We mould plastic tabs round steel caps for car makers, and we build and repair our own line equipment. We need an insert-moulding cell for these car parts, served by a six-axis arm whose mechanics are part of the job.

1. Ten cells a year.
2. The insert is a drawn steel cap, 24 mm across, 8 mm high and 0.8 mm thick. A seat 16 mm across and 0.4 mm deep must be sunk in its closed top. It then gets a glass-filled polyamide tab of 46 x 34 x 5 mm, moulded at about 280 °C and 40 MPa.
3. At least 300 parts an hour.
4. Every insert is viewed from both sides after moulding and tested for electrical contact.
5. One attendant lays in caps by hand, no more often than every nine minutes, and packs the finished parts.
6. The arm carries 8 kg beyond its tool. Its tool flange is ISO 9409-1-50-4-M6, to suit our other tools.
7. Floor space is 4.5 x 4.8 m with doors shut. Headroom is 3.3 m with everything raised. Mass is at most 4.5 t.
8. The plant gives 400/230 V at 50 A, air at 6 bar and cooling water. It also supplies the fence with its gate, and the arm's controller in a cabinet with its own supply.
9. Guarding follows ISO 20430 and ISO 13855. Nothing may drop when power fails.
10. The aim is €300,000 a cell, without fence and arm controller. Motors, reducers and bearings must be sold singly, so that our fitters can replace them.
11. We are a machine-building shop. We can't grind a bore deeper than six diameters, and our mill can't take a plate as large as a press platen.

---

**What 300 parts an hour asks of the press**

Four cavities give 48 s a shot. Their tabs, less the inserts but with the runner, cover about 60 cm². At 40 MPa that needs 240 kN, so I take a 350 kN clamp. The shot is about 30 cm³. A 25 mm screw with a 100 mm stroke gives 49 cm³.

**Layout: keeping loose caps in place**

| Question | Taken | Rejected |
|---|---|---|
| Cavities | four | Two leave 24 s a shot, too short for a 5 mm wall. Eight need 480 kN. |
| Parting | level, vertical clamp | In an upright parting the caps, 0.1 mm loose on their core pins, slide off. |
| Loading | two lower moulds on a turning table | Under the platen, the 372 mm tall tool needs more than twice the 170 mm opening, and loading stops moulding. |
| Tie bars | three, one through the table's axis | With four, the front pair must clear the moulds' 472 mm sweep, so the platen grows from 555 to about 980 mm long. |
| Stations | round the arm | Press, feeder and bench end to end take about 6 m. |
| Station frames | bolted 40 x 40 profile | Welded frames need jigs and painting; shared profile lengths serve the cost aim. |

The hopper stands beside the screw drive. Above it, the raised top would reach about 3,290 mm, with nothing to spare. Cutting the front corners off platen and crosshead saves about 120 kg.

**Clamp force past the table bearing**

The 180 mm piston at 140 bar gives 356 kN. Carried by the slewing ring, 350 kN at 275 mm would tip it with 96 kN m. So the shut mould presses the table 0.5 mm down onto a ground anvil. Eight disc spring stacks lift it again. Pressed down, they load the ring with 8 x 3.1 mm x 570 N/mm = 14 kN.

The front tie bar takes 350 x 155/430 = 126 kN. Its weakest section is the three M16 screws at its foot: 126,000/(3 x 157) = 268 MPa, against 640 MPa yield for class 8.8. Each must be preloaded above its 42 kN, or the foot opens at every shot; that preload, and fatigue at 75 shots an hour, are to be worked out before release. The moulds, with their boxes, pass the rear bars at a radius of 472 mm; the bars begin at 484 mm.

The table swings 180 degrees and back, so a slack turn of hose serves it without a rotary union.

**From belt to core pin**

Six lanes on the belt hold nine caps each. A loader takes each cap to the punch and on to a shuttle. Pickers fill a nest, which rises 150 mm to offer all four to the tool. Loader, punch and shutter need about 5 s of travel a cap; 12 s are available.

Sinking the seat takes about π x 16 x 0.8 x 300 MPa = 12 kN. With stripper and knock-out springs it is 14.5 kN; the 40 mm cylinder gives 17.5 kN.

The arm alone can't be trusted to find a 0.1 mm fit. Two 19.96 mm pins on the tool therefore enter 20 mm bushes in the mould before the caps are pushed home. But the 270 mm of steel between the bushes grows 0.003 mm a kelvin, so the 0.04 mm of play is gone once the mould is 13 K warmer than the tool. One pin must be relieved to a diamond shape; that isn't in the model yet.

**Arm: reach and torque**

The nest is the farthest call. At its high approach the wrist centre is 1,437 mm from the second axis; the links reach 700 + 803 = 1,503 mm. A 410 mm pedestal puts the shoulder at 855 mm, between bench nest and mould.

The tool weighs about 12 kg, so the flange carries 20 kg. Link masses of 30, 29, 11 and 2 kg are estimates. Worst static needs, in N m, with all 20 kg taken at the insert plate for axes 2 and 3, and at its own centres for the wrist:

| Axis | Needed | Drive, rated | Reducer |
|---|---|---|---|
| 1 | no gravity load | 490 | 980 |
| 2 | 855 (load: 20 x 9.81 x 1.84 = 361) | 1,020 | 1,225 |
| 3 | 345 (load: 20 x 9.81 x 1.14 = 224) | 390 | 412 |
| 4 | 55 | 66 | 76 |
| 5 | 55 (tool 12 x 9.81 x 0.22 = 26; payload 8 x 9.81 x 0.34 = 27; wrist 2) | 82 | 82 |
| 6 | 15 | 25 | 25 |

At its 1,500 N m peak, axis 1 brings about 140 kg m² to 175 degrees a second in 0.3 s. The main axes turn on the angular contact bearings in their reducers. A second bearing in the cone supports the forearm. Its tube sees only about 6 MPa at rest.

Base and turret are iron. From the lower arm outward the castings are aluminium, because iron of the same section would weigh 2.7 times as much on axes 2 and 3.

**Pieces at ten cells a year**

| Pieces | Material | Process and what it asks |
|---|---|---|
| Base, turret | ductile iron | sand cast, milled; 1.5° draft, 3 mm stock |
| Lower arm, elbow and wrist housings | aluminium A356 | sand cast hollow, milled; core openings |
| Cone, hub, forearm tube | aluminium 6061-T6 | turned; piloted flanges |
| Elbow and wrist covers | PA12 | printed, so no mould to pay for |
| Pedestal, press frame | steel S235 | cut, welded |
| Table, anvil | steel S235 | flame cut, ground flat |
| Platen, crosshead | steel S235 | flame cut, drilled, platen's underside ground; dowels locate the mould, as the platen can't be milled |
| Tie bars | 42CrMo4 | ground bar, one end turned and threaded |
| Mould plates; cavities | C45; 42CrMo4 | milled, drilled, reamed; cavities to be nitrided |
| Punch, die | tool steel O1 | turned, hardened, ground |
| Press panels | steel DC01 | laser cut; some bent |
| Station frames | aluminium 6063-T6 | sawn, drilled, tapped |
| Hopper | stainless 304 | cut, folded, welded |

**Bought units**

Motors, reducers, cylinders, slides, cameras and controls are bought. So is the barrel, with its screw: its bore is 28 diameters deep. The screw's thrust bearing holds 166 kN against 112 kN of injection force.

**Cables, hoses and stopping**

The arm's harness rises through a 44 mm tube in axis 1, climbs inside the lower arm and passes a 29 mm sleeve in axis 4. Its M40 and M23 connectors can't be swapped.

Light curtains close the press's open ends. Floor scanners watch the arm and table. Two seat valves sit directly on the clamp cylinder, valves sit in the carriage cylinders' feet and the injection cylinders' rear caps, and every arm motor has a brake.

**Assembly and service**

Anchor the pedestal. Join base, first reducer and turret aside, because their screws come from below, and bolt them to it. Build the arm outward from there, each reducer before its motor. Assemble the wrist aside and tension its belts on their slotted motor plates. Weld the press frame, then fit clamp, table, moulds, platen and injection unit. Bolt up the stations, connect them and teach the arm. Covers and a hatch open the arm for service; the forearm tube's flange screws need an L-key.

**Check against the brief**

1. *Ten a year:* met in the choice of processes; the cell's own pieces need no metal die or mould, only patterns and core boxes for the five castings.
2. *Part:* force and shot volume are met by calculation. Seat depth and moulding quality are to be tested. Glass fibre wears plain 42CrMo4, so the cavities must be nitrided, which the program doesn't yet call for.
3. *300 an hour:* to be tested. Of the 48 s, about 15 s go on opening and shutting the clamp at 36 l/min, the half-turn and injection. The tabs must set in the other 33 s. The arm must empty and refill the front mould in that time too, because it breaks the front curtain, which blocks clamp, injection and table. Its trips from bench to outfeed must fit into the 48 s as well.
4. *Inspection:* to be tested. A turning nest shows the camera both sides and probes touch each insert, but from below the tab is hidden except through 25 mm holes.
5. *Refilling:* 54 caps last 10.8 minutes, met. Access while running is unsettled, because the scanner fields may cover belt and bins. Packing is missed: the bins are beyond the arm's reach, so the attendant also carries the parts over and breaks off runners. The outfeed belt and a separate way out for rejects must therefore begin where the arm can set parts down. The scanner fields must end at the fence, which must leave the bins and the feeder belt's loading end outside but keep hands off the loader; how all this fits into 4.5 x 4.8 m is to be worked out. May the runners come off at packing?
6. *8 kg beyond the tool:* met on static torque at every axis, with the 8 kg hung close under the insert plate; strength and stiffness are to be tested. The flange pattern is met.
7. *Space and mass:* space is met as drawn: 3.95 x 4.22 m, and 2,980 mm high with platen and carriage raised. With the outfeed moved, the floor space is to be checked again. Mass is to be tested: I estimate 3.8 t.
8. *Supplies:* met; about 48 A even if every load fell on one phase. Air and water have their connections.
9. *Safety:* missed in two places. When a stop vents the air, the upright air cylinders can sink. They need devices that hold their loads when air or current fails. Whether these are rod locks or piloted stop valves, where they find room and how they work at the punch shutter's 1 bar is to be worked out. There is no mechanical prop under the platen; the valves alone hold it. Fitters need one that bears the platen with all it carries and is interlocked with the pump; its place and its interlock are to be worked out. As drawn, the cell has none of these, nor the changes in point 5 to the outfeed, the way out for rejects, the scanner fields and the fence, and can't be released without them. Non-return valves keep the vacuum in the suction cups, which would otherwise let go, and valves in the injection cylinders hold the screw drive; how long air and vacuum hold is to be tested. The curtains need 2,000 x 0.07 = 140 mm. The rear one has 167 mm to the mould faces and 142 mm to the upper mould's top plate, and nothing nearer closes to less than 100 mm. But the 0.07 s is assumed, and 2 mm covers only 1 ms more. The response of curtain, controller and valves, with the platen's run-on, is to be worked out; above 0.071 s the curtain must stand farther back. At the back, the upper mould's sensor box would close to 4 mm above the lower one's junction box, only 121 mm from the curtain; it therefore sits on the front face, with nothing of the lower mould close under it. The rest is to be tested. The scanner fields assume a 0.5 s stop.
10. *€300,000:* not costed. Shared profile lengths, printed covers and stock drives serve it; quotes and shop hours are still to be added up. Motors, reducers and bearings are sold singly: met.
11. *Shop limits:* met for the barrel, which is bought, and for locating the mould on the platen, which is dowelled. The platen's underside must be ground too, as a rolled face would bend the mould. Table and anvil still need a grinder that takes 1,010 x 980 mm, to be confirmed.

The wrist housing is the hardest casting to feed; the first one should be cut open. The outfeed belt is held sideways only by its crowned rollers, with 3 mm to each side bar.

design.py (build123d, millimetres) builds the pieces and their assembly, and ends with product, the parts list, where each made piece names the folder of its shop programs. Its other words: bodies: what moves as one, the first standing still; joins: how the copies of a body hold; joints: a tree, each at 0 in the pose drawn; couples: gears, screws, belts and cables; followers: pushed along until they touch; springs: their two ends; cables: drawn only; order: each copy with the way it comes from, and how far; show: about six seconds of the product at work; stands: false if it is held, hung or bolted down; mounted: what a wall, door or bench holds; yearly: how many are made in a year; spec: the ratings, loads, sizes and flows of such a product; drives: what moves each axis; tools: tool points with their payload. Part 1 of 8:

FILE: design.py
"""Insert-moulding cell: a six-axis arm on its pedestal, a vertical press, a feeder, an inspection bench and an outfeed.

Each section gives its sizes, then its pieces, then the way they go together. A make_ function draws a piece as its
first process leaves it; the seats and holes that the section gives it afterwards are cut by machined().
"""

import functools
import math
from bisect import bisect
from collections import defaultdict, namedtuple
from contextlib import contextmanager
from itertools import accumulate

from build123d import *


# ---------------------------------------------------------------- Standards

PX, NX, PY, NY, UP, DOWN = (1, 0, 0), (-1, 0, 0), (0, 1, 0), (0, -1, 0), (0, 0, 1), (0, 0, -1)
SIDES = (-1, 1)
STANDING = (Align.CENTER, Align.CENTER, Align.MIN)
PITCH = {3: 0.5, 4: 0.7, 5: 0.8, 6: 1, 8: 1.25, 10: 1.5, 12: 1.75, 16: 2, 20: 2.5, 24: 3}
TAP_DRILL = {3: 2.5, 4: 3.3, 5: 4.2, 6: 5, 8: 6.8, 10: 8.5, 12: 10.2, 16: 14, 20: 17.5, 24: 21}
CLEARANCE = {3: 3.4, 4: 4.5, 5: 5.5, 6: 6.6, 8: 9, 10: 11, 12: 13.5, 16: 17.5, 20: 22}
CAP_HEAD = {3: (5.5, 2.5), 4: (7, 3), 5: (8.5, 4), 6: (10, 5), 8: (13, 6), 10: (16, 8), 12: (18, 10), 16: (24, 14), 20: (30, 17)}  # ISO 4762: head, key
BUTTON_HEAD = {3: (5.7, 2), 4: (7.6, 2.5), 5: (9.5, 3), 6: (10.5, 4), 8: (14, 5)}  # ISO 7380
COUNTERBORE = {3: 6.5, 4: 8, 5: 10, 6: 11, 8: 15, 10: 18, 12: 20, 16: 26, 20: 33}
CAP_LENGTHS = {3: (12, 25), 4: (12, 16), 5: (12, 16, 20, 25, 35, 45), 6: (16, 20, 30), 8: (30, 50, 110), 10: (45, 90), 12: (40, 80, 200), 16: (50, 80, 100), 20: (70,)}  # those kept in stock
BUTTON_LENGTHS = {3: (6,), 4: (6, 10, 30), 8: (20,)}
DOWELS = {"Small dowel": (4, 10), "Dowel": (6, 16), "Cross pin": (8, 40)}  # ISO 2338
KEYS = {8: (2, 0.8, 1), 17: (5, 2, 2.3), 22: (6, 2.5, 2.8), 30: (8, 3, 3.3), 38: (10, 3, 3.3)}  # DIN 6885, for shafts up to that size: width, height over the shaft, depth in the hub
DRILL_POINT = 0.3  # of the diameter, at 118 degrees
LEAD_IN = 0.5  # chamfer at the mouth of a seat
STOCK = 3  # on the machined faces of castings
TOOLING_HOLE = 6.4  # castings and heavy plates are screwed to the mill's plate through these
DRAFT = math.tan(math.radians(1.5))

STEEL, SHEET, STAINLESS, SHAFT_STEEL = "mild steel S235", "steel DC01", "stainless steel 304", "steel C45"
ALUMINIUM, SHEET_ALUMINIUM, EXTRUDED = "aluminium 6061-T6", "aluminium 5052-H32", "aluminium 6063-T6"
IRON, CAST_ALUMINIUM = "ductile iron", "aluminium A356"
WHITE, GREY, LIGHT, DARK, BLACK = "#f2f2ee paint", "#b4b4b4 paint", "#d6d6d6 paint", "#38383a paint", "#161616 paint"
RUBBER, HOSE, EARTH = "black rubber", "#202020 rubber", "#8fb820 rubber"

# ---------------------------------------------------------------- Lists that the sections fill

Drilling = namedtuple("Drilling", "at along d depth tap tap_depth ream")
Cut = namedtuple("Cut", "name floor outline height mouth draft")

pieces, blanks, places, bodies = {}, {}, defaultdict(list), defaultdict(list)
drillings, cuts = defaultdict(list), defaultdict(list)
joins, joints, couples, followers, springs, drives, cables, mounted = ([] for _ in range(8))
order = []
benches = [order]


def piece(name, **words):
    """Enters a piece in the list; its function then gives it with all seats and holes."""

    def enter(blank):
        @functools.wraps(blank)
        def finished():
            return machined(blank(), name)

        pieces[name], blanks[name], finished.piece = words, blank, name
        return finished

    return enter


def made(name, material, finish, **words):
    return piece(name, folder=name.lower().replace(" ", "_"), material=material, finish=finish, **words)


def bought(name, sold_as, finish, grams, material="steel", **words):
    return piece(name, bought=sold_as, finish=finish, grams=grams, material=material, **words)


def stem(size, start, end, pitch=None):
    """An outside thread along z."""
    return [{"male": True, "d": size, "pitch": pitch or PITCH[size], "from": [0, 0, start], "to": [0, 0, end]}]


def spot(point, up=UP, across=None):
    """The place at a point, with its z along up and its x along across."""
    return Location(Plane(Vector(point), x_dir=across or (PY if abs(Vector(up).X) > 0.9 else PX), z_dir=up))


def moved(place, point):
    return (place * Pos(point)).position


def turned(place, way):
    return moved(place, way) - place.position


def tidy(vector, digits=3):
    return tuple(round(v, digits) + 0.0 for v in vector)


def ring(centre, up, diameter, count, start=0):
    return [moved(spot(centre, up), (*polar(diameter / 2, start + 360 * k / count), 0)) for k in range(count)]


def corners(centre, up, length, width):
    return [moved(spot(centre, up), (i * length / 2, j * width / 2, 0)) for i in SIDES for j in SIDES]


def drill(name, at, along, d, depth, tap=0, tap_depth=0, ream=False):
    hole = Drilling(tidy(at), tidy(along, 5), d, round(depth, 2), tap, round(tap_depth, 2), ream)
    for k, old in enumerate(drillings[name]):
        apart = Vector(hole.at) - Vector(old.at)
        if old.d == d and apart.cross(Vector(old.along)).length < 0.05:
            if math.dist(hole.along, old.along) < 0.01 and apart.length < 0.05:  # the same hole of another copy: the deeper one holds
                drillings[name][k] = max(old, hole, key=lambda one: one.depth)
                return
            if Vector(hole.along).dot(Vector(old.along)) < -0.99 and 0 < apart.dot(Vector(old.along)) <= old.depth:  # its other end
                return
    drillings[name].append(hole)


def tap(name, at, along, size, length, through=False):
    """A thread of that length; a blind one is drilled three pitches deeper."""
    length += 2 * PITCH[size] * through
    drill(name, at, along, TAP_DRILL[size], length + (2 if through else 3) * PITCH[size], size, length)


def pocket(name, what, floor, outline, height, mouth=0, draft=0):
    """The outline is milled down to the floor, from that height over it; its walls open by the draft, in degrees."""
    if not any(old.name == what and (old.floor.position - floor.position).length < 0.05 for old in cuts[name]):
        cuts[name].append(Cut(what, floor, outline, height, mouth, draft))


def seat(name, what, mouth, up, d, depth):
    """An H7 bore with a lead-in, in a machined face."""
    pocket(name, what, spot(Vector(mouth) - Vector(up) * depth, up), Circle(d / 2), depth, mouth=depth)


def hole_shape(hole):
    r, over = hole.d / 2, 0.5
    points = [(0, -over), (r, -over), (r, hole.depth), (0, hole.depth + DRILL_POINT * hole.d)]
    if hole.tap:
        points[1:2] = [(hole.tap / 2, -over), (hole.tap / 2, hole.tap_depth), (r, hole.tap_depth)]
    section = Face(Wire.make_polygon([(x, 0, z) for x, z in points]))
    return spot(hole.at, hole.along) * Solid.revolve(section, 360, Axis.Z)


def machined(blank, name):
    if not cuts[name] and not drillings[name]:
        return blank
    with BuildPart() as part:
        add(blank)
        for cut in cuts[name]:
            extrude(cut.floor * cut.outline, cut.height, dir=turned(cut.floor, UP), taper=-cut.draft, mode=Mode.SUBTRACT)
            if cut.mouth:
                r = cut.outline.bounding_box().size.X / 2
                with Locations(cut.floor * Pos(0, 0, cut.mouth - 2 * LEAD_IN)):
                    Cone(r - LEAD_IN, r + LEAD_IN, 2 * LEAD_IN, align=STANDING, mode=Mode.SUBTRACT)
        for d in sorted({hole.d for hole in drillings[name]}):
            add([hole_shape(hole) for hole in drillings[name] if hole.d == d], mode=Mode.SUBTRACT)
    return part.part


def stock_length(size, least, button):
    return next(length for length in (BUTTON_LENGTHS if button else CAP_LENGTHS)[size] if length >= least)


def kind(copy):
    return copy.rpartition("-")[0]


def place_of(copy):
    return places[kind(copy)][int(copy.rpartition("-")[2]) - 1]


def join(how, first, *others):
    joins.extend([first, other, how] for other in others)


class Link:
    """A body that moves as one, and the frame in which its pieces are placed."""

    def __init__(self, body, frame=Location()):
        self.body, self.frame = body, frame

    def at(self, *point):
        return list(tidy(moved(self.frame, point)))

    def way(self, way):
        return list(tidy(turned(self.frame, way), 6))

    def within(self, place):
        return Link(self.body, self.frame * place)

    def lay(self, name, place=Location()):
        """Places a copy, and gives its name."""
        places[name].append(self.frame * place)
        bodies[self.body].append(f"{name}-{len(places[name])}")
        return bodies[self.body][-1]

    def bring(self, copies, way=UP, travel=300):
        """The next step of the order: the copies come from that side."""
        benches[-1].append({"put": list(copies), "from": self.way(way), "travel": travel})

    def put(self, name, place=Location(), way=UP, travel=300):
        copy = self.lay(name, place)
        self.bring([copy], way, travel)
        return copy

    def weld(self, name, place, *hosts, way=UP):
        copy = self.put(name, place, way)
        join("weld", copy, *hosts)
        return copy

    def put_all(self, name, spots, way=UP, travel=300):
        copies = [self.lay(name, place) for place in spots]
        self.bring(copies, way, travel)
        return copies

    @contextmanager
    def aside(self, group, way=UP, travel=300):
        """What is put inside this block is built aside, and then comes as one."""
        benches.append([])
        yield
        steps = benches.pop()
        benches[-1].append({"group": group, "steps": steps})
        self.bring(["@" + group], way, travel)

    def own(self, copy, point, way):
        """A point and a direction of this frame, in a copy's own coordinates."""
        back = place_of(copy).inverse() * self.frame
        return moved(back, point), turned(back, way)

    def drill(self, copy, point, way, d, depth, **words):
        drill(kind(copy), *self.own(copy, point, way), d, depth, **words)

    def tap(self, copy, point, way, size, length, through=False):
        tap(kind(copy), *self.own(copy, point, way), size, length, through)

    def seat(self, copy, what, mouth, up, d, depth):
        seat(kind(copy), what, *self.own(copy, mouth, up), d, depth)

    def dowel(self, name, points, up, host, carried):
        """Dowels stand half out of the host's face; they are pressed in ahead of the last step, which brings what they locate."""
        (d, length), up = DOWELS[name], Vector(up)
        for point in points:
            self.drill(host, point, -up, d, length / 2 + 1, ream=True)
            self.drill(carried, point, up, d, length / 2 + 1, ream=True)
        last = benches[-1].pop()
        join("press", host, *self.put_all(name, [spot(Vector(point) - up * length / 2, up) for point in points], up, length + 10))
        benches[-1].append(last)

    def bolt(self, size, length, points, way, through, into, gap=0, wall=0, sink=0, button=False, sideways=0):
        """Screws whose heads bear at the points and whose shanks run that way: through (copy, thickness) pairs, over a gap,
        into a copy's tapped hole (right through, if it has that wall). sink: the depth of their counterbores;
        sideways: they are brought in so far from the side (one alone: by that move), under what overhangs them."""
        name = f"{'Button' if button else 'Cap'} screw M{size}x{length}"
        pieces[name] = {"bought": f"{'ISO7380' if button else 'ISO4762'} M{size}x{length}"}
        way, screws = Vector(way), []
        for point in [Vector(point) for point in points]:
            screws.append(self.lay(name, spot(point, -way)))
            if sink:
                pocket(kind(through[0][0]), f"Counterbore M{size}", spot(*self.own(through[0][0], point, -way)), Circle(COUNTERBORE[size] / 2), sink)
            for copy, thickness in through:
                self.drill(copy, point, way, CLEARANCE[size], thickness + 0.5)
                point += way * thickness
            reach = length - gap - sum(thickness for _, thickness in through)
            if into:
                self.tap(into, point + way * gap, way, size, wall or reach + 2 * PITCH[size], bool(wall))  # a wall under one diameter is flow-drilled first
        lift, middle = length + size + sink + 5, sum(map(Vector, points), Vector()) / len(points)
        if sideways:
            benches[-1] += [{"put": [screw], "path": [self.way(-way * lift), self.way((Vector(point) - middle).normalized() * sideways if len(points) > 1 else sideways)]} for screw, point in zip(screws, points)]
        else:
            self.bring(screws, -way, lift)
        return screws

    def screw(self, size, points, way, through, into, gap=0, wall=0, **words):
        """As bolt, with the shortest stock length that reaches 1.2 diameters into the thread, or through its wall."""
        least = sum(thickness for _, thickness in through) + gap + min(1.2 * size, wall or 1.2 * size)
        return self.bolt(size, stock_length(size, least, words.get("button")), points, way, through, into, gap, wall, **words)

    def screw_in(self, name, points, up, into, size, length, through=False):
        """Bought fittings that stand on a face, their threaded stems in its tapped holes."""
        for point in points:
            self.tap(into, point, -Vector(up), size, length, through)
        return self.put_all(name, [spot(point, up) for point in points], up, 80)

    def joint(self, name, how, on, point, axis, span=None, **words):
        """Hangs this body on another; the point and the axis are in this link's frame."""
        joints.append({"name": name, "type": how, "on": on.body, "moves": self.body, "at": self.at(*point), "axis": self.way(axis), **({"range": list(tidy(span, 1))} if span else {}), **words})


def drive(joint, by, rated, peak, speed, brake=False, **words):
    drives.append({"joint": joint, "by": list(by), "rated": rated, "peak": peak, "speed": speed, "brake": brake, **words})


def cable(d, finish, *points):
    """Points are (link, point, direction)."""
    cables.append({"d": d, "finish": finish, "through": [[link.body, link.at(*point), link.way(Vector(way).normalized())] for link, point, way in points]})


def lead(d, start, *points, finish=RUBBER):
    """From a terminal, by way of points, to another terminal."""
    link, point, way = points[-1]
    cable(d, finish, start, *points[:-1], (link, point, -way))


def copies(name, shape):
    return [place * shape for place in places[name]]


floor = Link("floor")

# ---------------------------------------------------------------- Shapes that many pieces share


def plate(length, width, thickness, radius=0, windows=()):
    """A plate on z = 0, with windows (x, y, length, width, corner radius)."""
    with BuildPart() as part:
        with BuildSketch():
            if length == width == 2 * radius:
                Circle(radius)
            else:
                RectangleRounded(length, width, radius) if radius else Rectangle(length, width)
            for x, y, long, wide, corner in windows:
                with Locations((x, y)):
                    if long == wide == 2 * corner:
                        Circle(corner, mode=Mode.SUBTRACT)
                    else:
                        RectangleRounded(long, wide, corner, mode=Mode.SUBTRACT)
        extrude(amount=thickness)
    return part.part


def cut_out(points, thickness, radius=0, holes=()):
    """A plate of any outline on z = 0, with round holes (x, y, diameter)."""
    with BuildPart() as part:
        with BuildSketch() as outline:
            Polygon(*points, align=None)
            if radius:
                fillet(outline.vertices(), radius)
            for x, y, d in holes:
                with Locations((x, y)):
                    Circle(d / 2, mode=Mode.SUBTRACT)
        extrude(amount=thickness, dir=UP)
    return part.part


def spun(*points):
    """A round piece about z, from its half section (r, z)."""
    with BuildPart() as part:
        with BuildSketch(Plane.XZ):
            Polygon(*points, align=None)
        revolve(axis=Axis.Z)
    return part.part


def stepped(outside, inside=(), edge=LEAD_IN):
    """A turned piece on z = 0: steps (diameter, length) outside and inside, its ends and mouths chamfered."""

    def side(steps, sign):
        points, z = [], 0
        for d, length in steps:
            points += [(d / 2, z), (d / 2, z + length)]
            z += length
        (r0, z0), (r1, z1) = points[0], points[-1]
        start = [(r0 - sign * edge, z0), (r0, z0 + edge)] if r0 else [(0, z0)]
        end = [(r1, z1 - edge), (r1 - sign * edge, z1)] if r1 else [(0, z1)]
        return start + points[1:-1] + end

    return spun(*side(outside, 1), *side(inside or [(0, sum(length for _, length in outside))], -1)[::-1])


def sleeve(outer, inner, length):
    with BuildPart() as part:
        Cylinder(outer / 2, length, align=STANDING)
        if inner:
            Hole(inner / 2)
    return part.part


def cap_screw(size, length):
    head, key = CAP_HEAD[size]
    with BuildPart() as screw:
        add(spun((0, -length), (size / 2 - 0.4, -length), (size / 2, 0.4 - length), (size / 2, 0), (head / 2, 0), (head / 2, 0.9 * size), (head / 2 - 0.1 * size, size), (0, size)))
        with BuildSketch(Plane.XY.offset(size)):
            RegularPolygon(key / 2, 6, major_radius=False)
        extrude(amount=-0.55 * size, mode=Mode.SUBTRACT)
    return screw.part


def button_screw(size, length):
    (head, key), high = BUTTON_HEAD[size], 0.55 * size
    with BuildPart() as screw:
        add(spun((0, -length), (size / 2 - 0.4, -length), (size / 2, 0.4 - length), (size / 2, 0), (head / 2, 0), (head / 2, 0.2 * high), (0.4 * head, 0.65 * high), (0.65 * key, high), (0, high)))
        with BuildSketch(Plane.XY.offset(high)):
            RegularPolygon(key / 2, 6, major_radius=False)
        extrude(amount=-0.6 * high, mode=Mode.SUBTRACT)
    return screw.part


@piece("Small dowel", bought="ISO2338 4x10")
def make_small_dowel():
    return stepped([DOWELS["Small dowel"]], edge=0.3)


@piece("Dowel", bought="ISO2338 6x16")
def make_dowel():
    return stepped([DOWELS["Dowel"]], edge=0.4)


@piece("Cross pin", bought="ISO2338 8x40")
def make_cross_pin():
    """Through the screw's shank; the same pin dowels the mould's plates."""
    return stepped([DOWELS["Cross pin"]], edge=0.5)


def bearing_ring(sizes, outer):
    """One ring of a ball bearing (bore, outside, width), on z = 0."""
    bore, outside, width = sizes
    parting = bore + 0.32 * (outside - bore)
    return sleeve(outside, parting + 0.1, width) if outer else sleeve(parting, bore, width)


def fit_bearing(name, shaft, housing, place, way):
    """A bearing's two rings, placed in the housing's frame: the inner one turns with the shaft."""
    rings = Link(shaft.body, housing.frame).lay(name + " inner ring", place), housing.lay(name + " outer ring", place)
    housing.bring(rings, way, 120)
    return rings


# ---------------------------------------------------------------- Lofts for castings and covers

UPRIGHT = Plane((0, 0, 0), x_dir=UP, z_dir=PY)  # a loft that rises along z, is x across and y thick


def cross_section(x, y0, y1, z0, z1, n, mid, slope):
    """The outline across X at x: y0 to y1 wide at height mid, z0 to z1 high. n: 2 an ellipse, 6 nearly square. Both halves lean in from mid by slope."""
    y, half, edges = (y0 + y1) / 2, (y1 - y0) / 2, []
    for high in (z1 - mid, z0 - mid):
        lean = min(slope * abs(high), 0.6 * half)
        turns = [k * math.pi / 400 for k in range(401)]
        rise = [abs(math.sin(t)) ** (2 / n) if 0 < k < 400 else 0 for k, t in enumerate(turns)]
        fine = [Vector(x, y + (half - lean * r) * math.copysign(abs(math.cos(t)) ** (2 / n), math.cos(t)), mid + high * r) for t, r in zip(turns, rise)]
        run = [0, *accumulate((b - a).length for a, b in zip(fine, fine[1:]))]
        spots = [(bisect(run, s := run[-1] * k / 12) - 1, s) for k in range(1, 12)]
        points = [fine[0], *(fine[i] + (fine[i + 1] - fine[i]) * ((s - run[i]) / (run[i + 1] - run[i])) for i, s in spots), fine[-1]]
        ways = [Vector(0, -lean, way * high).normalized() * (run[-1] / 12) for way in (1, -1)]
        edges.append(Edge.make_spline(points, ways, parameters=list(range(13)), scale=False))
    return Wire(edges)


def barrel(row, depth):
    """Rows that close an end as a barrel about Z."""
    x, y0, y1, z0, z1, n, mid = row
    y, rows = (y0 + y1) / 2, []
    for f in (0.12, 0.2, 0.3, 0.4, 0.5, 0.6, 0.7, 0.8, 0.87, 0.93, 0.97, 0.99, 1):
        high = 1 - (1 - f) ** 4 * 1.3
        rows.append((x + depth * (1 - math.sqrt(1 - f * f)), y + (y0 - y) * f, y + (y1 - y) * f, mid + (z0 - mid) * high, mid + (z1 - mid) * high, n, mid))
    return rows


def even(rows):
    """Rows at even steps, on curves that pass through the given ones and never overshoot them."""
    steps = [math.hypot(b[0] - a[0], max(abs(v - u) for u, v in zip(a[1:5], b[1:5]))) for a, b in zip(rows, rows[1:])]
    rates = [[(v - u) / h for u, v in zip(a, b)] for a, b, h in zip(rows, rows[1:], steps)]
    slopes = [rates[0], *([2 * p * q / (p + q) if p * q > 0 else 0 for p, q in zip(a, b)] for a, b in zip(rates, rates[1:])), rates[-1]]
    out, count = [], min(max(round(sum(steps) / 15), 20), 40)
    for i in range(count):
        s, k = i * sum(steps) / (count - 1), 0
        while k < len(steps) - 1 and s > steps[k]:
            s, k = s - steps[k], k + 1
        t, h = s / steps[k], steps[k]
        out.append([(1 + 2 * t) * (1 - t) ** 2 * a + t * (1 - t) ** 2 * h * p + t * t * (3 - 2 * t) * b + t * t * (t - 1) * h * q for a, b, p, q in zip(rows[k], rows[k + 1], slopes[k], slopes[k + 1])])
    return out


def flowing(rows, mid, wall=0, start=0, end=0):
    """A smooth solid through rows (z, x0, x1, y0, y1, n), parted at y = mid; start and end: the radius of a barrel there. With wall: the room inside."""
    rows = [(r[0], r[1] + wall, r[2] - wall, r[3] + wall, r[4] - wall, r[5], mid) for r in rows]
    if start:
        rows[:1] = barrel((rows[0][0] + wall, *rows[0][1:]), start - wall)
    if end:
        rows[-1:] = barrel((rows[-1][0] - wall, *rows[-1][1:]), wall - end)[::-1]
    rows = even(rows)
    near = [(rows[max(k - 1, 0)], rows[min(k + 1, len(rows) - 1)]) for k in range(len(rows))]
    steep = [min(math.hypot(1, max(abs(b[1] - a[1]), abs(b[2] - a[2])) / (b[0] - a[0])), 4) for a, b in near]
    return Solid.make_loft([UPRIGHT * cross_section(*row, DRAFT * s) for row, s in zip(rows, steep)])


def layered(place, outline, levels, ruled=True):
    """A solid through outline(inset) at each level (z, inset) of a place."""
    return Solid.make_loft([(place * Pos(0, 0, z) * outline(inset)).wire() for z, inset in levels], ruled)


def drafted(place, outline, *heights):
    """outline(0) lies in the parting, on z = 0 of the place; from there the solid narrows to each height."""
    return layered(place, outline, sorted((z, abs(z) * DRAFT) for z in {0, *heights}))


def round_outline(d):
    return lambda inset: Wire.make_circle(d / 2 - inset)


def cornered(points, radius):
    """A convex outline through points that run anticlockwise, with round corners."""

    def outline(inset):
        moved_in = []
        for before, here, after in zip(points[-1:] + points[:-1], points, points[1:] + points[:1]):
            a, b = (Vector(0, 0, 1).cross(Vector(q) - Vector(p)).normalized() for p, q in ((before, here), (here, after)))
            moved_in.append(Vector(here) + (a + b) * (inset / (1 + a.dot(b))))
        face = Face(Wire.make_polygon(moved_in))
        return face.fillet_2d(max(radius - inset, 1), face.vertices()).outer_wire()

    return outline


def boxed(x0, x1, y0, y1, radius):
    return cornered([(x0, y0), (x1, y0), (x1, y1), (x0, y1)], radius)


def side_on(y, x=0, z=0):
    """A place at that y whose own x and y are the link's x and z; its own z is the link's -y."""
    return spot((x, y, z), NY, PX)


def facing_x(x, y=0, z=0):
    """A place at that x whose own x and y are the link's y and z."""
    return spot((x, y, z), PX, PY)


def casting(outside, *cores):
    with BuildPart() as part:
        add(outside)
        for core in cores:
            add(core, mode=Mode.SUBTRACT)
    return part.part


def gear_outline(module, teeth, backlash=0.1):
    """Involute teeth at 20 degrees, with a tooth on +x."""
    pitch = module * teeth / 2
    base, root, tip = pitch * math.cos(math.radians(20)), pitch - 1.25 * module, pitch + module

    def half_angle(r):
        involute = lambda radius: math.tan(a := math.acos(min(base / radius, 1))) - a
        return math.degrees((math.pi * module / 2 - backlash) / (2 * pitch) + involute(pitch) - involute(r))

    hollow = [(root + high * module, half_angle(root + high * module) + math.degrees(wide * module / root)) for high, wide in ((0, 0.27), (0.15, 0.1), (0.5, 0))]  # as the hob leaves it
    flank, edges = [*hollow, (pitch, half_angle(pitch)), (tip, half_angle(tip))], []
    for k in range(teeth):
        middle = 360 * k / teeth
        rising, falling = [polar(r, middle - a) for r, a in flank], [polar(r, middle + a) for r, a in flank[::-1]]
        edges += [Edge.make_three_point_arc(*rising[:3]), Edge.make_three_point_arc(*rising[2:]), Edge.make_line(rising[-1], falling[0])]
        edges += [Edge.make_three_point_arc(*falling[:3]), Edge.make_three_point_arc(*falling[2:]), Edge.make_line(falling[-1], polar(root, middle + 360 / teeth - flank[0][1]))]
    return Wire(edges)


# ---------------------------------------------------------------- Servo motors and reducers, as sold

Servo = namedtuple("Servo", "frame length flange pilot circle bolt shaft stub")
LARGE_SERVO = Servo(130, 210, 12, 110, 145, 8, 22, 50)
MEDIUM_SERVO = Servo(100, 165, 10, 95, 115, 8, 19, 42)
SMALL_SERVO = Servo(60, 130, 7, 50, 70, 4, 14, 30)
WRIST_SERVO = Servo(60, 110, 7, 50, 70, 4, 14, 30)
STATOR_END, BRAKE_END, SERVO_PILOT = 0.6, 0.82, 3  # shares of the length; the pilot's height


def key_size(shaft):
    return next(size for largest, size in KEYS.items() if shaft <= largest)


def shaft_key(shaft, middle, length):
    """The key that a bought shaft comes with, on its +x side."""
    width, height, _ = key_size(shaft)
    return blocks((shaft / 2 - height, shaft / 2 + height, -width / 2, width / 2, middle - length / 2, middle + length / 2))


def servo_section(size):
    """A square whose corners are taken off for the screws."""
    half, diagonal = size.frame / 2, (size.circle - CAP_HEAD[size.bolt][0] - 1) / math.sqrt(2)
    return Face(Wire.make_polygon([Vector(half, s * (diagonal - half)).rotate(Axis.Z, a) for a in range(0, 360, 90) for s in SIDES]))


def servo_stator(size):
    """Flange on z = 0, shaft along +z."""
    with BuildPart() as case:
        extrude(servo_section(size), STATOR_END * size.length, dir=DOWN)
        with BuildSketch():
            RectangleRounded(size.frame, size.frame, size.frame / 16)
        extrude(amount=-size.flange)
        Cylinder(size.pilot / 2 - 0.02, SERVO_PILOT, align=STANDING)
        if size.frame > 60:
            with Locations((size.frame / 2 + 10, 0, 22 - STATOR_END * size.length)):
                Box(24, 34, 34)  # socket of the power lead
        with Locations((0, 0, -STATOR_END * size.length + 6)):
            Cylinder(0.26 * size.frame, STATOR_END * size.length - size.flange - 10, align=STANDING, mode=Mode.SUBTRACT)
        Hole(size.shaft / 2 + 0.05)
    return case.part


def servo_rotor(size):
    r, drum, back = size.shaft / 2, 0.26 * size.frame - 0.5, 7 - STATOR_END * size.length
    with BuildPart() as rotor:
        add(spun((0, 8 - size.length), (r, 8 - size.length), (r, back), (drum, back), (drum, -size.flange - 5), (r, -size.flange - 5), (r, size.stub - 0.5), (r - 0.5, size.stub), (0, size.stub)))
        add(shaft_key(size.shaft, 0.72 * size.stub - 2, 0.56 * size.stub))
    return rotor.part


def servo_brake(size):
    with BuildPart() as brake:
        extrude(Pos(0, 0, -STATOR_END * size.length) * servo_section(size), (BRAKE_END - STATOR_END) * size.length, dir=DOWN)
        with Locations((0, 0, -0.68 * size.length)):
            Cylinder(0.36 * size.frame, 0.05 * size.length, mode=Mode.SUBTRACT)  # room of the friction disc
        Hole(size.shaft / 2 + 0.3)
    return brake.part


def servo_encoder(size):
    r, top = size.shaft / 2 + 0.3, -BRAKE_END * size.length
    with BuildPart() as cap:
        extrude(Pos(0, 0, top) * servo_section(size), size.length + top, dir=DOWN)
        chamfer(cap.faces().sort_by(Axis.Z)[0].edges(), size.frame / 20)
        add(spun((0, top), (r, top), (r, top - 4), (0.3 * size.frame, top - 4), (0.3 * size.frame, 5 - size.length), (0, 5 - size.length)), mode=Mode.SUBTRACT)
    return cap.part


def lay_servo(name, size, link, rotor_link, point, way, across=None):
    """A servo whose face lies at the point and whose shaft runs that way; gives its stator and its rotor."""
    place = spot(point, way, across)
    parts = [link.lay(name + " stator", place), Link(rotor_link.body, link.frame).lay(name + " rotor", place)]
    parts += [link.lay(name + " brake", place), link.lay(name + " encoder", place)]
    link.bring(parts, -Vector(way), size.length + 120)
    return parts[:2]


def bolt_servo(size, link, stator, into, point, way, across=None, length=None, wall=0):
    heads = [moved(spot(point, way, across), (*polar(size.circle / 2, a), -size.flange)) for a in range(45, 360, 90)]
    link.bolt(size.bolt, length or {8: 30, 4: 16}[size.bolt], heads, way, [(stator, size.flange)], into, wall=wall)


def keyed_bore(d, length):
    width, _, depth = key_size(d)
    with BuildPart() as bore:
        Cylinder(d / 2, length, align=STANDING)
        with Locations((d / 2, 0, 0)):
            Box(2 * depth, width, length, align=STANDING)
    return bore.part


Cycloid = namedtuple("Cycloid", "body flange circle depth thick face output bolts bolt gear")
SHOULDER_CYCLOID = Cycloid(190, 222, 206, 35, 18, 50, 160, 110, 12, 34)
ELBOW_CYCLOID = Cycloid(160, 190, 175, 30, 16, 42, 132, 90, 10, 30)
PLAY = 0.02  # a side, off every pilot


def cycloid_case(size):
    """Its flange seats on z = 0; the output looks up."""
    r, inner, top = size.body / 2, size.output / 2 + 0.1, size.face - 8
    return spun((inner - 12, -size.depth), (r - 1, -size.depth), (r - PLAY, 1 - size.depth), (r - PLAY, 0), (size.flange / 2, 0), (size.flange / 2, size.thick), (r, size.thick), (r, top - 2), (r - 2, top), (inner, top), (inner, 5 - size.depth), (inner - 12, 5 - size.depth))


def cycloid_output(size):
    return sleeve_from(size.output - 2 * PLAY, size.gear + 1, 5.1 - size.depth, size.face)


def sleeve_from(outer, inner, start, end):
    return spun((inner / 2, start), (outer / 2, start), (outer / 2, end - LEAD_IN), (outer / 2 - LEAD_IN, end), (inner / 2, end))


def input_gear(d, length, servo, socket):
    """The reducer's input gear, whose teeth aren't drawn; its socket takes the motor's keyed shaft."""
    with BuildPart() as gear:
        add(stepped([(d, length)]))
        add(keyed_bore(servo.shaft, socket), mode=Mode.SUBTRACT)
    return gear.part


# ---------------------------------------------------------------- Folded sheet, tube and frame profile

GAUGE, PANEL, TUBE_WALL = 1.5, 2, 3
FOLD = 2 * GAUGE  # outside radius of every bend
PROFILE, SLOT, SLOT_LIP, SLOT_DEPTH, PROFILE_BORE = 40, 8.2, 4, 11, 6.5  # 40 x 40 frame profile, slot 8
CORE = PROFILE - 2 * SLOT_DEPTH
IN_SLOTS = 2 * SLOT_DEPTH - 0.4  # what a panel measures more than its opening
FOOT_HEIGHT, FOOT_STEM = 65, 25
AMBER, SILVER = "#6e3c0c clear plastic", "aluminium"


def lip(length, flat, angle=90, tip=None):
    """A bend that starts on the x axis and turns up toward +y, with a flange that narrows to its tip."""
    hinge, tip = Axis((0, 0, FOLD), PX), tip or length
    with BuildPart() as part:
        with BuildSketch(Plane.XZ):
            Rectangle(length, GAUGE, align=(Align.CENTER, Align.MIN))
        revolve(axis=hinge, revolution_arc=angle)
        add(cut_out([(-length / 2, 0), (length / 2, 0), (tip / 2, flat), (-tip / 2, flat)], GAUGE).rotate(hinge, angle))
    return part.part


def bent(length, width, height, *sides, windows=()):
    """A sheet on z = 0 with those sides folded up; the sizes are outside."""
    x0, x1, y0, y1 = (sign * (size / 2 - FOLD * (side in sides)) for sign, size, side in ((-1, length, NX), (1, length, PX), (-1, width, NY), (1, width, PY)))
    x, y = (x0 + x1) / 2, (y0 + y1) / 2
    edges = {PY: (x, y1, 0, x1 - x0), NY: (x, y0, 180, x1 - x0), PX: (x1, y, -90, y1 - y0), NX: (x0, y, 90, y1 - y0)}
    with BuildPart() as part:
        add(Pos(x, y) * plate(x1 - x0, y1 - y0, GAUGE, windows=[(u - x, v - y, *rest) for u, v, *rest in windows]))
        for u, v, turn, long in map(edges.get, sides):
            add(Pos(u, v) * Rot(0, 0, turn) * lip(long, height - FOLD))
    return part.part


def tray(length, width, depth, windows=()):
    return bent(length, width, depth, PX, NX, PY, NY, windows=windows)


def round_hole(x, y, d):
    return x, y, d, d, d / 2


def both_sides(*half):
    """An outline that is symmetric about the x axis, from its points on +y."""
    return [*half, *[(x, -y) for x, y in half[::-1]]]


def square_tube(size, length):
    with BuildPart() as part:
        with BuildSketch():
            RectangleRounded(size, size, 2 * TUBE_WALL)
            RectangleRounded(size - 2 * TUBE_WALL, size - 2 * TUBE_WALL, TUBE_WALL, mode=Mode.SUBTRACT)
        extrude(amount=length)
    return part.part


def profile(length):
    face, under, bottom = PROFILE / 2, PROFILE / 2 - SLOT_LIP, CORE / 2
    half = [(face, SLOT / 2), (under, SLOT / 2), (under, 10), (under - 2.5, 10), (bottom, 5.5)]
    with BuildPart() as part:
        with BuildSketch():
            RectangleRounded(PROFILE, PROFILE, 2)
            with PolarLocations(0, 4):
                Polygon(*both_sides(*half), align=None, mode=Mode.SUBTRACT)
            Circle(PROFILE_BORE / 2, mode=Mode.SUBTRACT)
        extrude(amount=length)
    return part.part


def blocks(*boxes):
    """Boxes (x0, x1, y0, y1, z0, z1) as one solid: the outside of a bought unit."""
    with BuildPart() as part:
        for x0, x1, y0, y1, z0, z1 in boxes:
            with Locations(((x0 + x1) / 2, (y0 + y1) / 2, z0)):
                Box(x1 - x0, y1 - y0, z1 - z0, align=STANDING)
    return part.part


def cased(length, width, height, ways=0):
    """A bought unit on z = 0, with an ear at each end and a row of terminals or valves on top."""
    pitch = length / max(ways, 1)
    row = [((k + 0.1) * pitch - length / 2, (k + 0.9) * pitch - length / 2, -0.4 * width, 0.4 * width, height - 8, height) for k in range(ways)]
    return blocks((-length / 2 - 14, length / 2 + 14, -width / 2, width / 2, 0, 4), (-length / 2, length / 2, -width / 2, width / 2, 0, height - 8 * bool(ways)), *row)


GROMMET, UNION_THREAD, UNION_HEIGHT, BODY_WASHER = 60, 16, 22, (18, 6.6, 1.6)


@bought("Hose union", "push-in hose union M16 with sealing ring, for air and water", "brass", 35, "brass", threads=stem(UNION_THREAD, 0, -10))
def make_hose_union():
    return spun((4, -10), (UNION_THREAD / 2, -10), (UNION_THREAD / 2, 0), (10, 0), (10, 8), (7, 8), (7, UNION_HEIGHT), (4, UNION_HEIGHT))


@bought("Large grommet", "open grommet for a 60 hole", "black rubber", 9, "rubber")
def make_large_grommet():
    return stepped([(GROMMET, PANEL + 3), (GROMMET + 8, 2)], [(GROMMET - 6, PANEL + 5)])


def fit_cased(link, name, size, place, host, wall=0):
    """By its two ears."""
    local, ears = link.within(place), [Vector(s * (size[0] / 2 + 7), 0, 4) for s in SIDES]
    unit = local.put(name, travel=size[2] + 40)
    local.screw(4, ears, DOWN, [(unit, 4)], host, wall=wall, button=True)
    return unit


POWER_SUPPLY = (160, 90, 60, 2)


@bought("Power supply", "enclosed power supply 230 V to 24 V 10 A, finger-safe terminals IP20", SILVER, 900, "aluminium")
def make_power_supply():
    return cased(*POWER_SUPPLY)


def machine_foot(d, nut):
    """Its nut ends at that height."""
    top = FOOT_HEIGHT + FOOT_STEM
    return spun((0, 0), (d / 2, 0), (d / 2, 10), (d / 2 - 6, 16), (12, 21), (6, 21), (6, nut - 10), (10, nut - 10), (10, nut), (6, nut), (6, top), (0, top))


@bought("Levelling foot", "machine foot M12, 80 across, with lock nut, anchored", "zinc steel", 320, threads=stem(12, FOOT_HEIGHT - PANEL, FOOT_HEIGHT + FOOT_STEM))
def make_levelling_foot():
    return machine_foot(80, FOOT_HEIGHT - PANEL)


@bought("Gusset", "die-cast corner bracket 40 x 40 for slot 8 profile", SILVER, 45, "aluminium")
def make_gusset():
    with BuildPart() as gusset:
        with BuildSketch(Plane.XZ):
            Polygon((0, 0), (40, 0), (40, 6), (6, 40), (0, 40), align=None)
        extrude(amount=18, both=True)
        with Locations((26, 0, 26)):
            Box(40, 28, 40, mode=Mode.SUBTRACT)
    return gusset.part


Post = namedtuple("Post", "copy at")


def stand_posts(link, name, points, z):
    points = [Vector(x, y, z) for x, y in points]
    return [Post(copy, point) for copy, point in zip(link.put_all(name, map(Pos, points)), points)]


def stand_on_feet(foot, sheet, name, points, others=()):
    """Posts on feet, which clamp the floor sheet under them; the others stand on the sheet."""
    mounted.extend(floor.put_all(foot, [Pos(*point, 0) for point in points]))
    under = sheet and floor.put(sheet, Pos(0, 0, FOOT_HEIGHT - PANEL))
    posts = stand_posts(floor, name, [*points, *others], FOOT_HEIGHT)
    for post in posts[:len(points)]:
        floor.tap(post.copy, post.at, UP, 12, FOOT_STEM + 4)
        if under:
            floor.drill(under, post.at, DOWN, CLEARANCE[12], PANEL + 0.5)
    return under, *posts


def slot_panel(width, height, windows=()):
    """It fills the slots round an opening."""
    return tray(width + IN_SLOTS, height + IN_SLOTS, SLOT - 0.2, windows)


def fit_rail(link, name, first, second, z):
    """A rail with a button screw in each end slides down the slots of two posts; a key reaches the screws through the posts."""
    way = (second.at - first.at).normalized()
    start, end = (Vector(post.at.X, post.at.Y, z) + way * (s * PROFILE / 2) for post, s in ((first, 1), (second, -1)))
    with link.aside(f"{name.lower()} {len(places[name]) + 1}", UP, 900):
        rail = link.put(name, spot(start, way))
        for post, point, into in ((first, start, way), (second, end, -way)):
            link.bolt(8, 20, [point - into * SLOT_LIP], into, [], rail, gap=SLOT_LIP, button=True)
            link.drill(post.copy, point - into * (SLOT_DEPTH + CORE), into, 7, CORE + 1)
    return rail


def close_bay(link, name, first, second, low, high, panel):
    """A panel in the slots of two posts, and the rail over it; it faces to the right of the way from the first to the second."""
    if panel:
        way, middle = (second.at - first.at).normalized(), (first.at + second.at) / 2
        inward = Vector(UP).cross(way)
        link.put(panel, spot(Vector(middle.X, middle.Y, (low + high) / 2 - 0.2) - inward * (SLOT / 2 - 0.1), inward, way), UP, 900)
    return fit_rail(link, name, first, second, high)


def fit_bay(link, name, first, second, low, high, panel=None):
    """Two rails between two posts, with a panel in their slots."""
    return fit_rail(link, name, first, second, low), close_bay(link, name, first, second, low, high, panel)


def screw_to_profile(link, size, points, way, through, rail, **words):
    """The screws pass the slot and take the tapped core."""
    length = stock_length(size, sum(thickness for _, thickness in through) + SLOT_DEPTH + 1.5 * size, words.get("button"))
    return link.bolt(size, length, points, way, through, rail, gap=SLOT_DEPTH, wall=CORE, **words)


def fit_gusset(link, post, way, host, wall, under=0, side=1):
    """It ties a post to the plate that it stands on, or to what it carries at the height named under."""
    corner = Vector(post.at.X, post.at.Y, under or post.at.Z) + Vector(way) * PROFILE / 2
    local = link.within(spot(corner, DOWN if under else UP, way))
    gusset = local.put("Gusset", way=(1, 0, 1), travel=60)
    local.bolt(6, 16, [(24, 0, 6)], DOWN, [(gusset, 6)], host, wall=wall, sideways=(40, 0, 0))
    screw_to_profile(local, 6, [(6, 0, 26)], NX, [(gusset, 6)], post.copy, sideways=(0, 60 * side, 30))


# ---------------------------------------------------------------- Doors

HINGE_AXIS, LEAF, LEAF_SCREWS, DOOR_GAP, DOOR_DEPTH, DOOR_FRAME, DOOR_BORDER, PANE, HANDLE = 6, (29, 5, 32), (8, 24), 3, 15, 4, 24, 5, 86
LEAF_SCREW, PULL = (PROFILE + DOOR_GAP) / 2, (72, 28)
HINGE = "flag torque hinge 58 x 64, 1.5 N m, with stops at 0 and 110 degrees"


def hinge_leaf(side):
    """The axis is along z, over the surface y = 0; the fixed leaf is the upper one, on -x."""
    wide, thick, high = LEAF
    low = 0.05 if side < 0 else -high
    with BuildPart() as leaf:
        add(blocks((min(0, side * wide), max(0, side * wide), 0, thick, low, low + high - 0.05)))
        with Locations((0, HINGE_AXIS, low)):
            Cylinder(HINGE_AXIS - 0.3, high - 0.05, align=STANDING)
        play = 0.05 * (side > 0)
        pin = spun((0, 3 - high - play), (3.5 + play, 3 - high - play), (3.5 + play, 6 - high + play), (2.5 + play, 6 - high + play), (2.5 + play, 1), (0, 1))
        add(Pos(0, HINGE_AXIS) * pin, mode=Mode.ADD if side < 0 else Mode.SUBTRACT)
    return leaf.part


@bought("Hinge fixed leaf", HINGE, BLACK, 55, "zinc")
def make_hinge_fixed_leaf():
    return hinge_leaf(-1)


@bought("Hinge door leaf", HINGE, BLACK, 45, "zinc")
def make_hinge_door_leaf():
    return hinge_leaf(1)


@bought("Door handle", "bow handle, 86 between its M4 threads", "black plastic", 30, "PA6-GF30")
def make_door_handle():
    with BuildPart() as handle:
        with BuildSketch(Plane.XZ) as bow:
            Rectangle(HANDLE + 14, 32, align=(Align.CENTER, Align.MIN))
            Rectangle(HANDLE - 14, 22, align=(Align.CENTER, Align.MIN), mode=Mode.SUBTRACT)
            fillet([corner for corner in bow.vertices() if corner.Y > 1], 8)
        extrude(amount=7, both=True)
    return handle.part


@bought("Flush pull", "recessed pull 80 x 36, pressed into a cut-out", "white plastic", 12, "ABS")
def make_flush_pull():
    with BuildPart() as pull:
        add(plate(PULL[0] + 8, PULL[1] + 8, 2, 14))
        add(Pos(0, 0, -16) * plate(*PULL, 16, 10))
        add(Pos(0, 0, -14) * plate(PULL[0] - 4, PULL[1] - 4, 16, 8), mode=Mode.SUBTRACT)
    return pull.part


def door_frame(width, height):
    return plate(width, height, DOOR_FRAME, windows=[(0, 0, width - 2 * DOOR_BORDER, height - 2 * DOOR_BORDER, 3)])


def door_pane(width, height):
    return plate(width - 2 * DOOR_BORDER + 10, height - 2 * DOOR_BORDER + 10, PANE)


def fit_lock(door, leaf, edge):
    """Only a key opens the door (IEC 60204-1, 6.2.2)."""
    lock = door.within(spot((edge - LOCK_AT[0], 0, LOCK_AT[1]), PY))
    cam = Link(door.body + " lock", lock.frame)
    pair = lock.lay("Door lock"), cam.lay("Lock cam")
    lock.bring(pair, DOWN, 40)
    lock.screw(4, [(0, s * LOCK[1] / 2, 0) for s in SIDES], DOWN, [(leaf, GAUGE)], pair[0], wall=12 - GAUGE, button=True)
    cam.joint(cam.body, "hinge", lock, (0, 0, 0), UP, (0, 90), holds_by=list(pair))


def hang_door(link, joint, name, post, edge, toward, outward, width, spacing, pane=None, skin=None, locked=False):
    """edge: the middle of the opening's hinge side, on the frame's face; the door runs away from that side.
    The post is a frame profile, or a tube under that skin."""
    toward, outward = Vector(toward), Vector(outward)
    frame = link.within(spot(Vector(edge) + toward * DOOR_GAP / 2, toward.cross(outward), toward))
    door, thick, grip = Link(joint, frame.frame), DOOR_FRAME if pane else GAUGE, width - (12 if pane else 45)
    with link.aside(joint, UP, 700) if locked else frame.aside(joint, PY):  # a lock's cam slides down the post's slot
        leaf = door.put(name, spot(((DOOR_GAP + width) / 2, 0, 0), NY), PY)
        hinges = [(frame.lay("Hinge fixed leaf", Pos(0, 0, s * spacing / 2)), door.lay("Hinge door leaf", Pos(0, 0, s * spacing / 2))) for s in SIDES]
        for s, hinge in zip(SIDES, hinges):
            frame.bring(hinge, PY, 40)
            door.bolt(4, 10 if pane else 6, [(16, -thick, s * spacing / 2 - z) for z in LEAF_SCREWS], PY, [(leaf, thick)], hinge[1], wall=LEAF[1], button=True)
        handle = door.put("Door handle", spot((grip, 0, 0), PY, UP), PY, 40)
        door.bolt(4, 10, [(grip, -thick, s * HANDLE / 2) for s in SIDES], PY, [(leaf, thick)], handle, button=True)
        if pane:
            join("glue", leaf, door.put(pane, spot(((DOOR_GAP + width) / 2, -thick, 0), NY), NY, 40))
        if locked:
            fit_lock(door, leaf, DOOR_GAP / 2 + width)
    for s, hinge in zip(SIDES, hinges):
        heads = [(-LEAF_SCREW, LEAF[1], s * spacing / 2 + z) for z in LEAF_SCREWS]
        if skin:
            frame.screw(4, heads, NY, [(hinge[0], LEAF[1]), (skin, GAUGE)], post, wall=TUBE_WALL, button=True)
        else:
            screw_to_profile(frame, 4, heads, NY, [(hinge[0], LEAF[1])], post, button=True)
    door.joint(joint, "hinge", link, (0, HINGE_AXIS, 0), UP, (0, 110), holds_by=list(hinges[0]), **({"after": {joint + " lock": 90}} if locked else {}))


# ---------------------------------------------------------------- Air cylinders, suction cups and electric slides, as sold

TWIN_WIDTH, TWIN_THICK, TWIN_NOSE, TWIN_ENDS, TWIN_PLATE, TWIN_RODS, TWIN_HOLE = 64, 25, 32, 72, 12, 14, 15
STROKES = {"Short cylinder": 50, "Long cylinder": 150}
SHORT_CYLINDER = "twin-rod air cylinder, bore 20, stroke 50, 6 bar, with two reed switches"
LONG_CYLINDER = "twin-rod air cylinder, bore 20, stroke 150, 6 bar, with two reed switches"
CUP_HEIGHT = 32


def twin_body(stroke):
    """It stands on z = 0, where the rods come out."""
    with BuildPart() as body:
        add(plate(TWIN_WIDTH, TWIN_THICK, stroke + TWIN_ENDS, 2))
        with Locations(*[(s * TWIN_RODS, 0) for s in SIDES]):
            add(spun((0, 0), (5.05, 0), (5.05, TWIN_NOSE), (10, TWIN_NOSE), (10, TWIN_NOSE + stroke + 10), (0, TWIN_NOSE + stroke + 10)), mode=Mode.SUBTRACT)
        with Locations(*[(x, s * TWIN_THICK / 2, 0) for x in (-16, 16) for s in SIDES]):
            Box(4, 3, stroke + TWIN_ENDS, align=STANDING, mode=Mode.SUBTRACT)  # grooves of the switches
    return body.part


def twin_rods(stroke):
    top = TWIN_NOSE + stroke
    with BuildPart() as rods:
        add(Pos(0, 0, -TWIN_PLATE - 1) * plate(TWIN_WIDTH - 2, TWIN_THICK - 2, TWIN_PLATE, 2))
        with Locations(*[(s * TWIN_RODS, 0) for s in SIDES]):
            add(spun((0, -1), (5, -1), (5, top), (9.95, top), (9.95, top + 10), (0, top + 10)))
    return rods.part


@bought("Short cylinder body", SHORT_CYLINDER, DARK, 390, "aluminium")
def make_short_cylinder_body():
    return twin_body(STROKES["Short cylinder"])


@bought("Short cylinder rods", SHORT_CYLINDER, "bright steel", 160)
def make_short_cylinder_rods():
    return twin_rods(STROKES["Short cylinder"])


@bought("Long cylinder body", LONG_CYLINDER, DARK, 620, "aluminium")
def make_long_cylinder_body():
    return twin_body(STROKES["Long cylinder"])


@bought("Long cylinder rods", LONG_CYLINDER, "bright steel", 280)
def make_long_cylinder_rods():
    return twin_rods(STROKES["Long cylinder"])


@bought("Suction cup", "suction cup 20 on a sprung holder M8", "black rubber", 22, "rubber NBR", threads=stem(8, 0, -8))
def make_suction_cup():
    return spun((1.5, -8), (4, -8), (4, 0), (7, 0), (7, 5), (4, 5), (4, 18), (6, 18), (6, 25), (10, CUP_HEIGHT), (9, CUP_HEIGHT), (1.5, 27))


def fit_cups(rods, holder, *points):
    rods.screw_in("Suction cup", [(x, y, -8) for x, y in points], DOWN, holder, 8, 8, True)


def fit_cylinder(link, joint, name, face, normal, host, wall, load, thickness, load_at=Location(), out=0, screws=(), bar=6, **words):
    """An air cylinder that pushes down, with its front end at a point of a face; its load is screwed under its plate.
    Gives the link that moves, with its origin under the plate and its y along the normal, and the load."""
    frame = link.within(spot(Vector(face) + Vector(normal) * TWIN_THICK / 2, UP, Vector(normal).cross(Vector(UP))))
    rods, stroke = Link(joint, frame.frame * Pos(0, 0, -out - TWIN_PLATE - 1)), STROKES[name]
    with frame.aside(joint, PY, 80):
        pair = frame.lay(name + " body"), rods.lay(name + " rods", Pos(0, 0, TWIN_PLATE + 1))
        frame.bring(pair)
        carried = rods.put(load, Pos(0, 0, -thickness) * load_at, DOWN, 160)
        rods.screw(5, [(s * 24, 0, -thickness) for s in SIDES], UP, [(carried, thickness)], pair[1], wall=TWIN_PLATE)
    frame.screw(5, [(0, TWIN_THICK / 2, z) for z in screws or (TWIN_HOLE, stroke + TWIN_ENDS - 12)], NY, [(pair[0], TWIN_THICK)], host, wall=wall)
    rods.joint(joint, "slide", link, (0, 0, TWIN_PLATE + 1 + out), DOWN, (-out, stroke - out), **words)
    drive(joint, pair, round(280 * bar / 6), round(370 * bar / 6), 400)
    return rods, carried


SLIDE_MOTOR, SLIDE_END, SLIDE_FOOT, SLIDE_TOP, CARRIAGE, CARRIAGE_SCREWS = 110, 20, (84, 6), 60, 90, (60, 40)
SLIDES = {"Short slide": 740, "Long slide": 1250}
SHORT_SLIDE = "ball screw slide 60 wide, stroke 500, lead 10, with 100 W servo motor and limit switches"
LONG_SLIDE = "ball screw slide 60 wide, stroke 1010, lead 20, with 200 W servo motor and limit switches"

def slide_body(length):
    """It lies along +x on z = 0, the motor first."""
    start, (wide, thick) = SLIDE_MOTOR, SLIDE_FOOT
    rail = [(start, length, -wide / 2, wide / 2, 0, thick), (start, length, -30, 30, 0, 30), (start, length, -25, 25, 30, 38), (start, length, -30, 30, 38, 46)]
    return blocks(*rail, (start, start + SLIDE_END, -31, 31, 0, 54), (length - SLIDE_END, length, -31, 31, 0, 54), (80, start, -24, 24, 2, 50), (0, 80, -21, 21, 5, 47))


def slide_carriage():
    half = CARRIAGE / 2
    cheeks = [(-half, half, *sorted((s * y, s * 36)), 30.05, top) for s in SIDES for y, top in ((25.05, 37.95), (30.5, SLIDE_TOP))]
    return blocks((-half, half, -36, 36, 46.5, SLIDE_TOP), *cheeks)


@bought("Short slide body", SHORT_SLIDE, SILVER, 3600, "aluminium")
def make_short_slide_body():
    return slide_body(SLIDES["Short slide"])


@bought("Short slide carriage", SHORT_SLIDE, LIGHT, 450, "aluminium")
def make_short_slide_carriage():
    return slide_carriage()


@bought("Long slide body", LONG_SLIDE, SILVER, 7400, "aluminium")
def make_long_slide_body():
    return slide_body(SLIDES["Long slide"])


@bought("Long slide carriage", LONG_SLIDE, LIGHT, 450, "aluminium")
def make_long_slide_carriage():
    return slide_carriage()


def fit_slide(link, joint, name, place, at, seats, way=UP, **words):
    """An electric slide, screwed to its seats (x, copy, wall), with its carriage at that x. Gives the link on top of the carriage, and the carriage."""
    frame = link.within(place)
    top = Link(joint, frame.frame * Pos(at, 0, SLIDE_TOP))
    pair = frame.lay(name + " body"), top.lay(name + " carriage", Pos(0, 0, -SLIDE_TOP))
    floor.bring(pair, way)
    for x, host, wall in seats:
        frame.screw(5, [(x, s * 36, SLIDE_FOOT[1]) for s in SIDES], DOWN, [(pair[0], SLIDE_FOOT[1])], host, wall=wall)
    top.joint(joint, "slide", link, (0, 0, -20), PX, (SLIDE_MOTOR + SLIDE_END + CARRIAGE / 2 - at, SLIDES[name] - SLIDE_END - CARRIAGE / 2 - at), **words)
    drive(joint, pair, 170, 500, 500)
    return top, pair[1]


def load_carriage(top, carriage, name, thickness, place=Location()):
    load = top.put(name, place, UP, 80)
    top.screw(5, corners((0, 0, thickness), UP, *CARRIAGE_SCREWS), DOWN, [(load, thickness)], carriage, wall=SLIDE_TOP - 47)
    return load


def drag_chain(link, top, side, back, rise=90, anchor=None):
    """The chain of a slide: from its anchor it lies beside the rail, curls over behind the carriage and comes back to it."""
    rail = Link(link.body, top.frame)
    cable(22, "black plastic", (rail, (anchor or back / 3, side, -45), NX), (rail, (-back, side, -45), NX), (rail, (-back - rise / 2, side, rise / 2 - 45), UP), (top, (-back, side, rise - 45), PX), (top, (-CARRIAGE / 2, side, rise - 45), PX))


# ---------------------------------------------------------------- Hydraulic cylinders, as sold

Ram = namedtuple("Ram", "outside bore rod stroke length flange thick reach")
RAM_CAP, ROD_THREAD = 30, 30
END_SWITCH = (14, 20)  # a pressure-proof inductive switch that senses the piston, with its M12 plug


def ram_barrel(ram, tail=False):
    """The rod comes out of z = 0, upward."""
    r, hole, low, bore = ram.outside / 2, ram.rod / 2 + 0.05, -2 * RAM_CAP - ram.stroke, ram.bore / 2
    head = [(hole, 0), (ram.flange / 2 - 2, 0), (ram.flange / 2, -2), (ram.flange / 2, -ram.thick), (r, -ram.thick)]
    return spun(*head, (r, -ram.length), (hole * tail, -ram.length), (hole * tail, low), (bore, low), (bore, -RAM_CAP), (hole, -RAM_CAP))


def switch_plugs(ram, way):
    """Where the plugs of a cylinder's two end switches lie, on that side of it."""
    return [Vector(way) * (ram.outside / 2 + END_SWITCH[1]) - (0, 0, 1.5 * RAM_CAP + run) for run in (0, ram.stroke)]


def switched_barrel(ram, way):
    with BuildPart() as barrel:
        add(ram_barrel(ram))
        with Locations(*[spot(plug, -Vector(way)) for plug in switch_plugs(ram, way)]):
            Cylinder(END_SWITCH[0] / 2, END_SWITCH[1] + 3, align=STANDING)
    return barrel.part


def ram_rod(ram, tail=0, stud=0):
    """Drawn right in."""
    r, low, piston = ram.rod / 2, -2 * RAM_CAP - ram.stroke, ram.bore / 2 - 0.05
    end = [(ROD_THREAD / 2, ram.reach), (ROD_THREAD / 2, ram.reach + stud), (0, ram.reach + stud)] if stud else [(0, ram.reach)]
    return spun((0, low - tail), *[(r, low - tail), (r, low)] * bool(tail), (piston, low), (piston, low + RAM_CAP), (r, low + RAM_CAP), (r, ram.reach), *end)


# ---------------------------------------------------------------- Belt conveyors

BELT_CENTRES, ROLLER, BELT, AXLE, BED, SIDE_BAR, END_PLATE = 980, 48, 1.5, 12, 12, (900, 60, 12), (130, 44, 8)
ROLLER_BEARING = (12, 28, 8)
BELT_EDGE, CROWN, TAKE_UP = 3, (0.3, 40), 6  # room beside the belt; drop and length of a roller's tapered ends; each way, of which 3 stretch the belt by 0.3%
END_PLATE_AXLE, END_PLATE_SCREWS, JACK_SCREW = END_PLATE[0] / 2 - 22, (70, 94), (5, 45, 8, 3.5)


@bought("Roller bearing inner ring", "BEARING 6001", "bright steel", 7)
def make_roller_bearing_inner_ring():
    return bearing_ring(ROLLER_BEARING, False)


@bought("Roller bearing outer ring", "BEARING 6001", "bright steel", 14)
def make_roller_bearing_outer_ring():
    return bearing_ring(ROLLER_BEARING, True)


@made("Conveyor side", ALUMINIUM, BLACK)
def make_conveyor_side():
    return plate(*SIDE_BAR)


@made("Conveyor end plate", ALUMINIUM, "#27c4d4 paint")
def make_conveyor_end_plate():
    return plate(*END_PLATE, 20)


for back in END_PLATE_SCREWS:
    pocket("Conveyor end plate", "Take-up slot", Pos(END_PLATE_AXLE - back, 0, -0.5), SlotCenterToCenter(2 * TAKE_UP, CLEARANCE[6]), END_PLATE[2] + 0.5)


@piece("Jack screw", bought="ISO4017 M5x45")
def make_jack_screw():
    size, length, flats, head = JACK_SCREW
    with BuildPart() as screw:
        add(Pos(0, 0, -length) * sleeve(size, 0, length))
        with BuildSketch():
            RegularPolygon(flats / 2, 6, major_radius=False)
        extrude(amount=head)
    return screw.part


def crowned(length, bores):
    """A roller's shell, which keeps the belt in its middle."""
    r, (drop, taper) = ROLLER / 2, CROWN
    with BuildPart() as shell:
        add(stepped([(ROLLER + 2, length)], bores))
        add(spun((0, 0), (r - drop, 0), (r, taper), (r, length - taper), (r - drop, length), (0, length)), mode=Mode.INTERSECT)
    return shell.part


def flat_belt(width):
    with BuildPart() as belt:
        with BuildSketch():
            SlotCenterToCenter(BELT_CENTRES, ROLLER + 2 * BELT)
            SlotCenterToCenter(BELT_CENTRES, ROLLER, mode=Mode.SUBTRACT)
        extrude(amount=width / 2 - BELT_EDGE, both=True)
    return belt.part


def idler(width):
    tight = (ROLLER_BEARING[1] - 0.02, ROLLER_BEARING[2])
    return crowned(width - 2, [tight, (25, width - 2 - 2 * ROLLER_BEARING[2]), tight])


def drum_shaft(width):
    return stepped([(AXLE, SIDE_BAR[2] + 9), (ROLLER - 8, width - 18), (AXLE, SIDE_BAR[2] + 9)])


def drum_shell(width):
    return crowned(width - 2, [(AXLE + 0.1, 7.9), (ROLLER - 7, width - 17.8), (AXLE + 0.1, 7.9)])
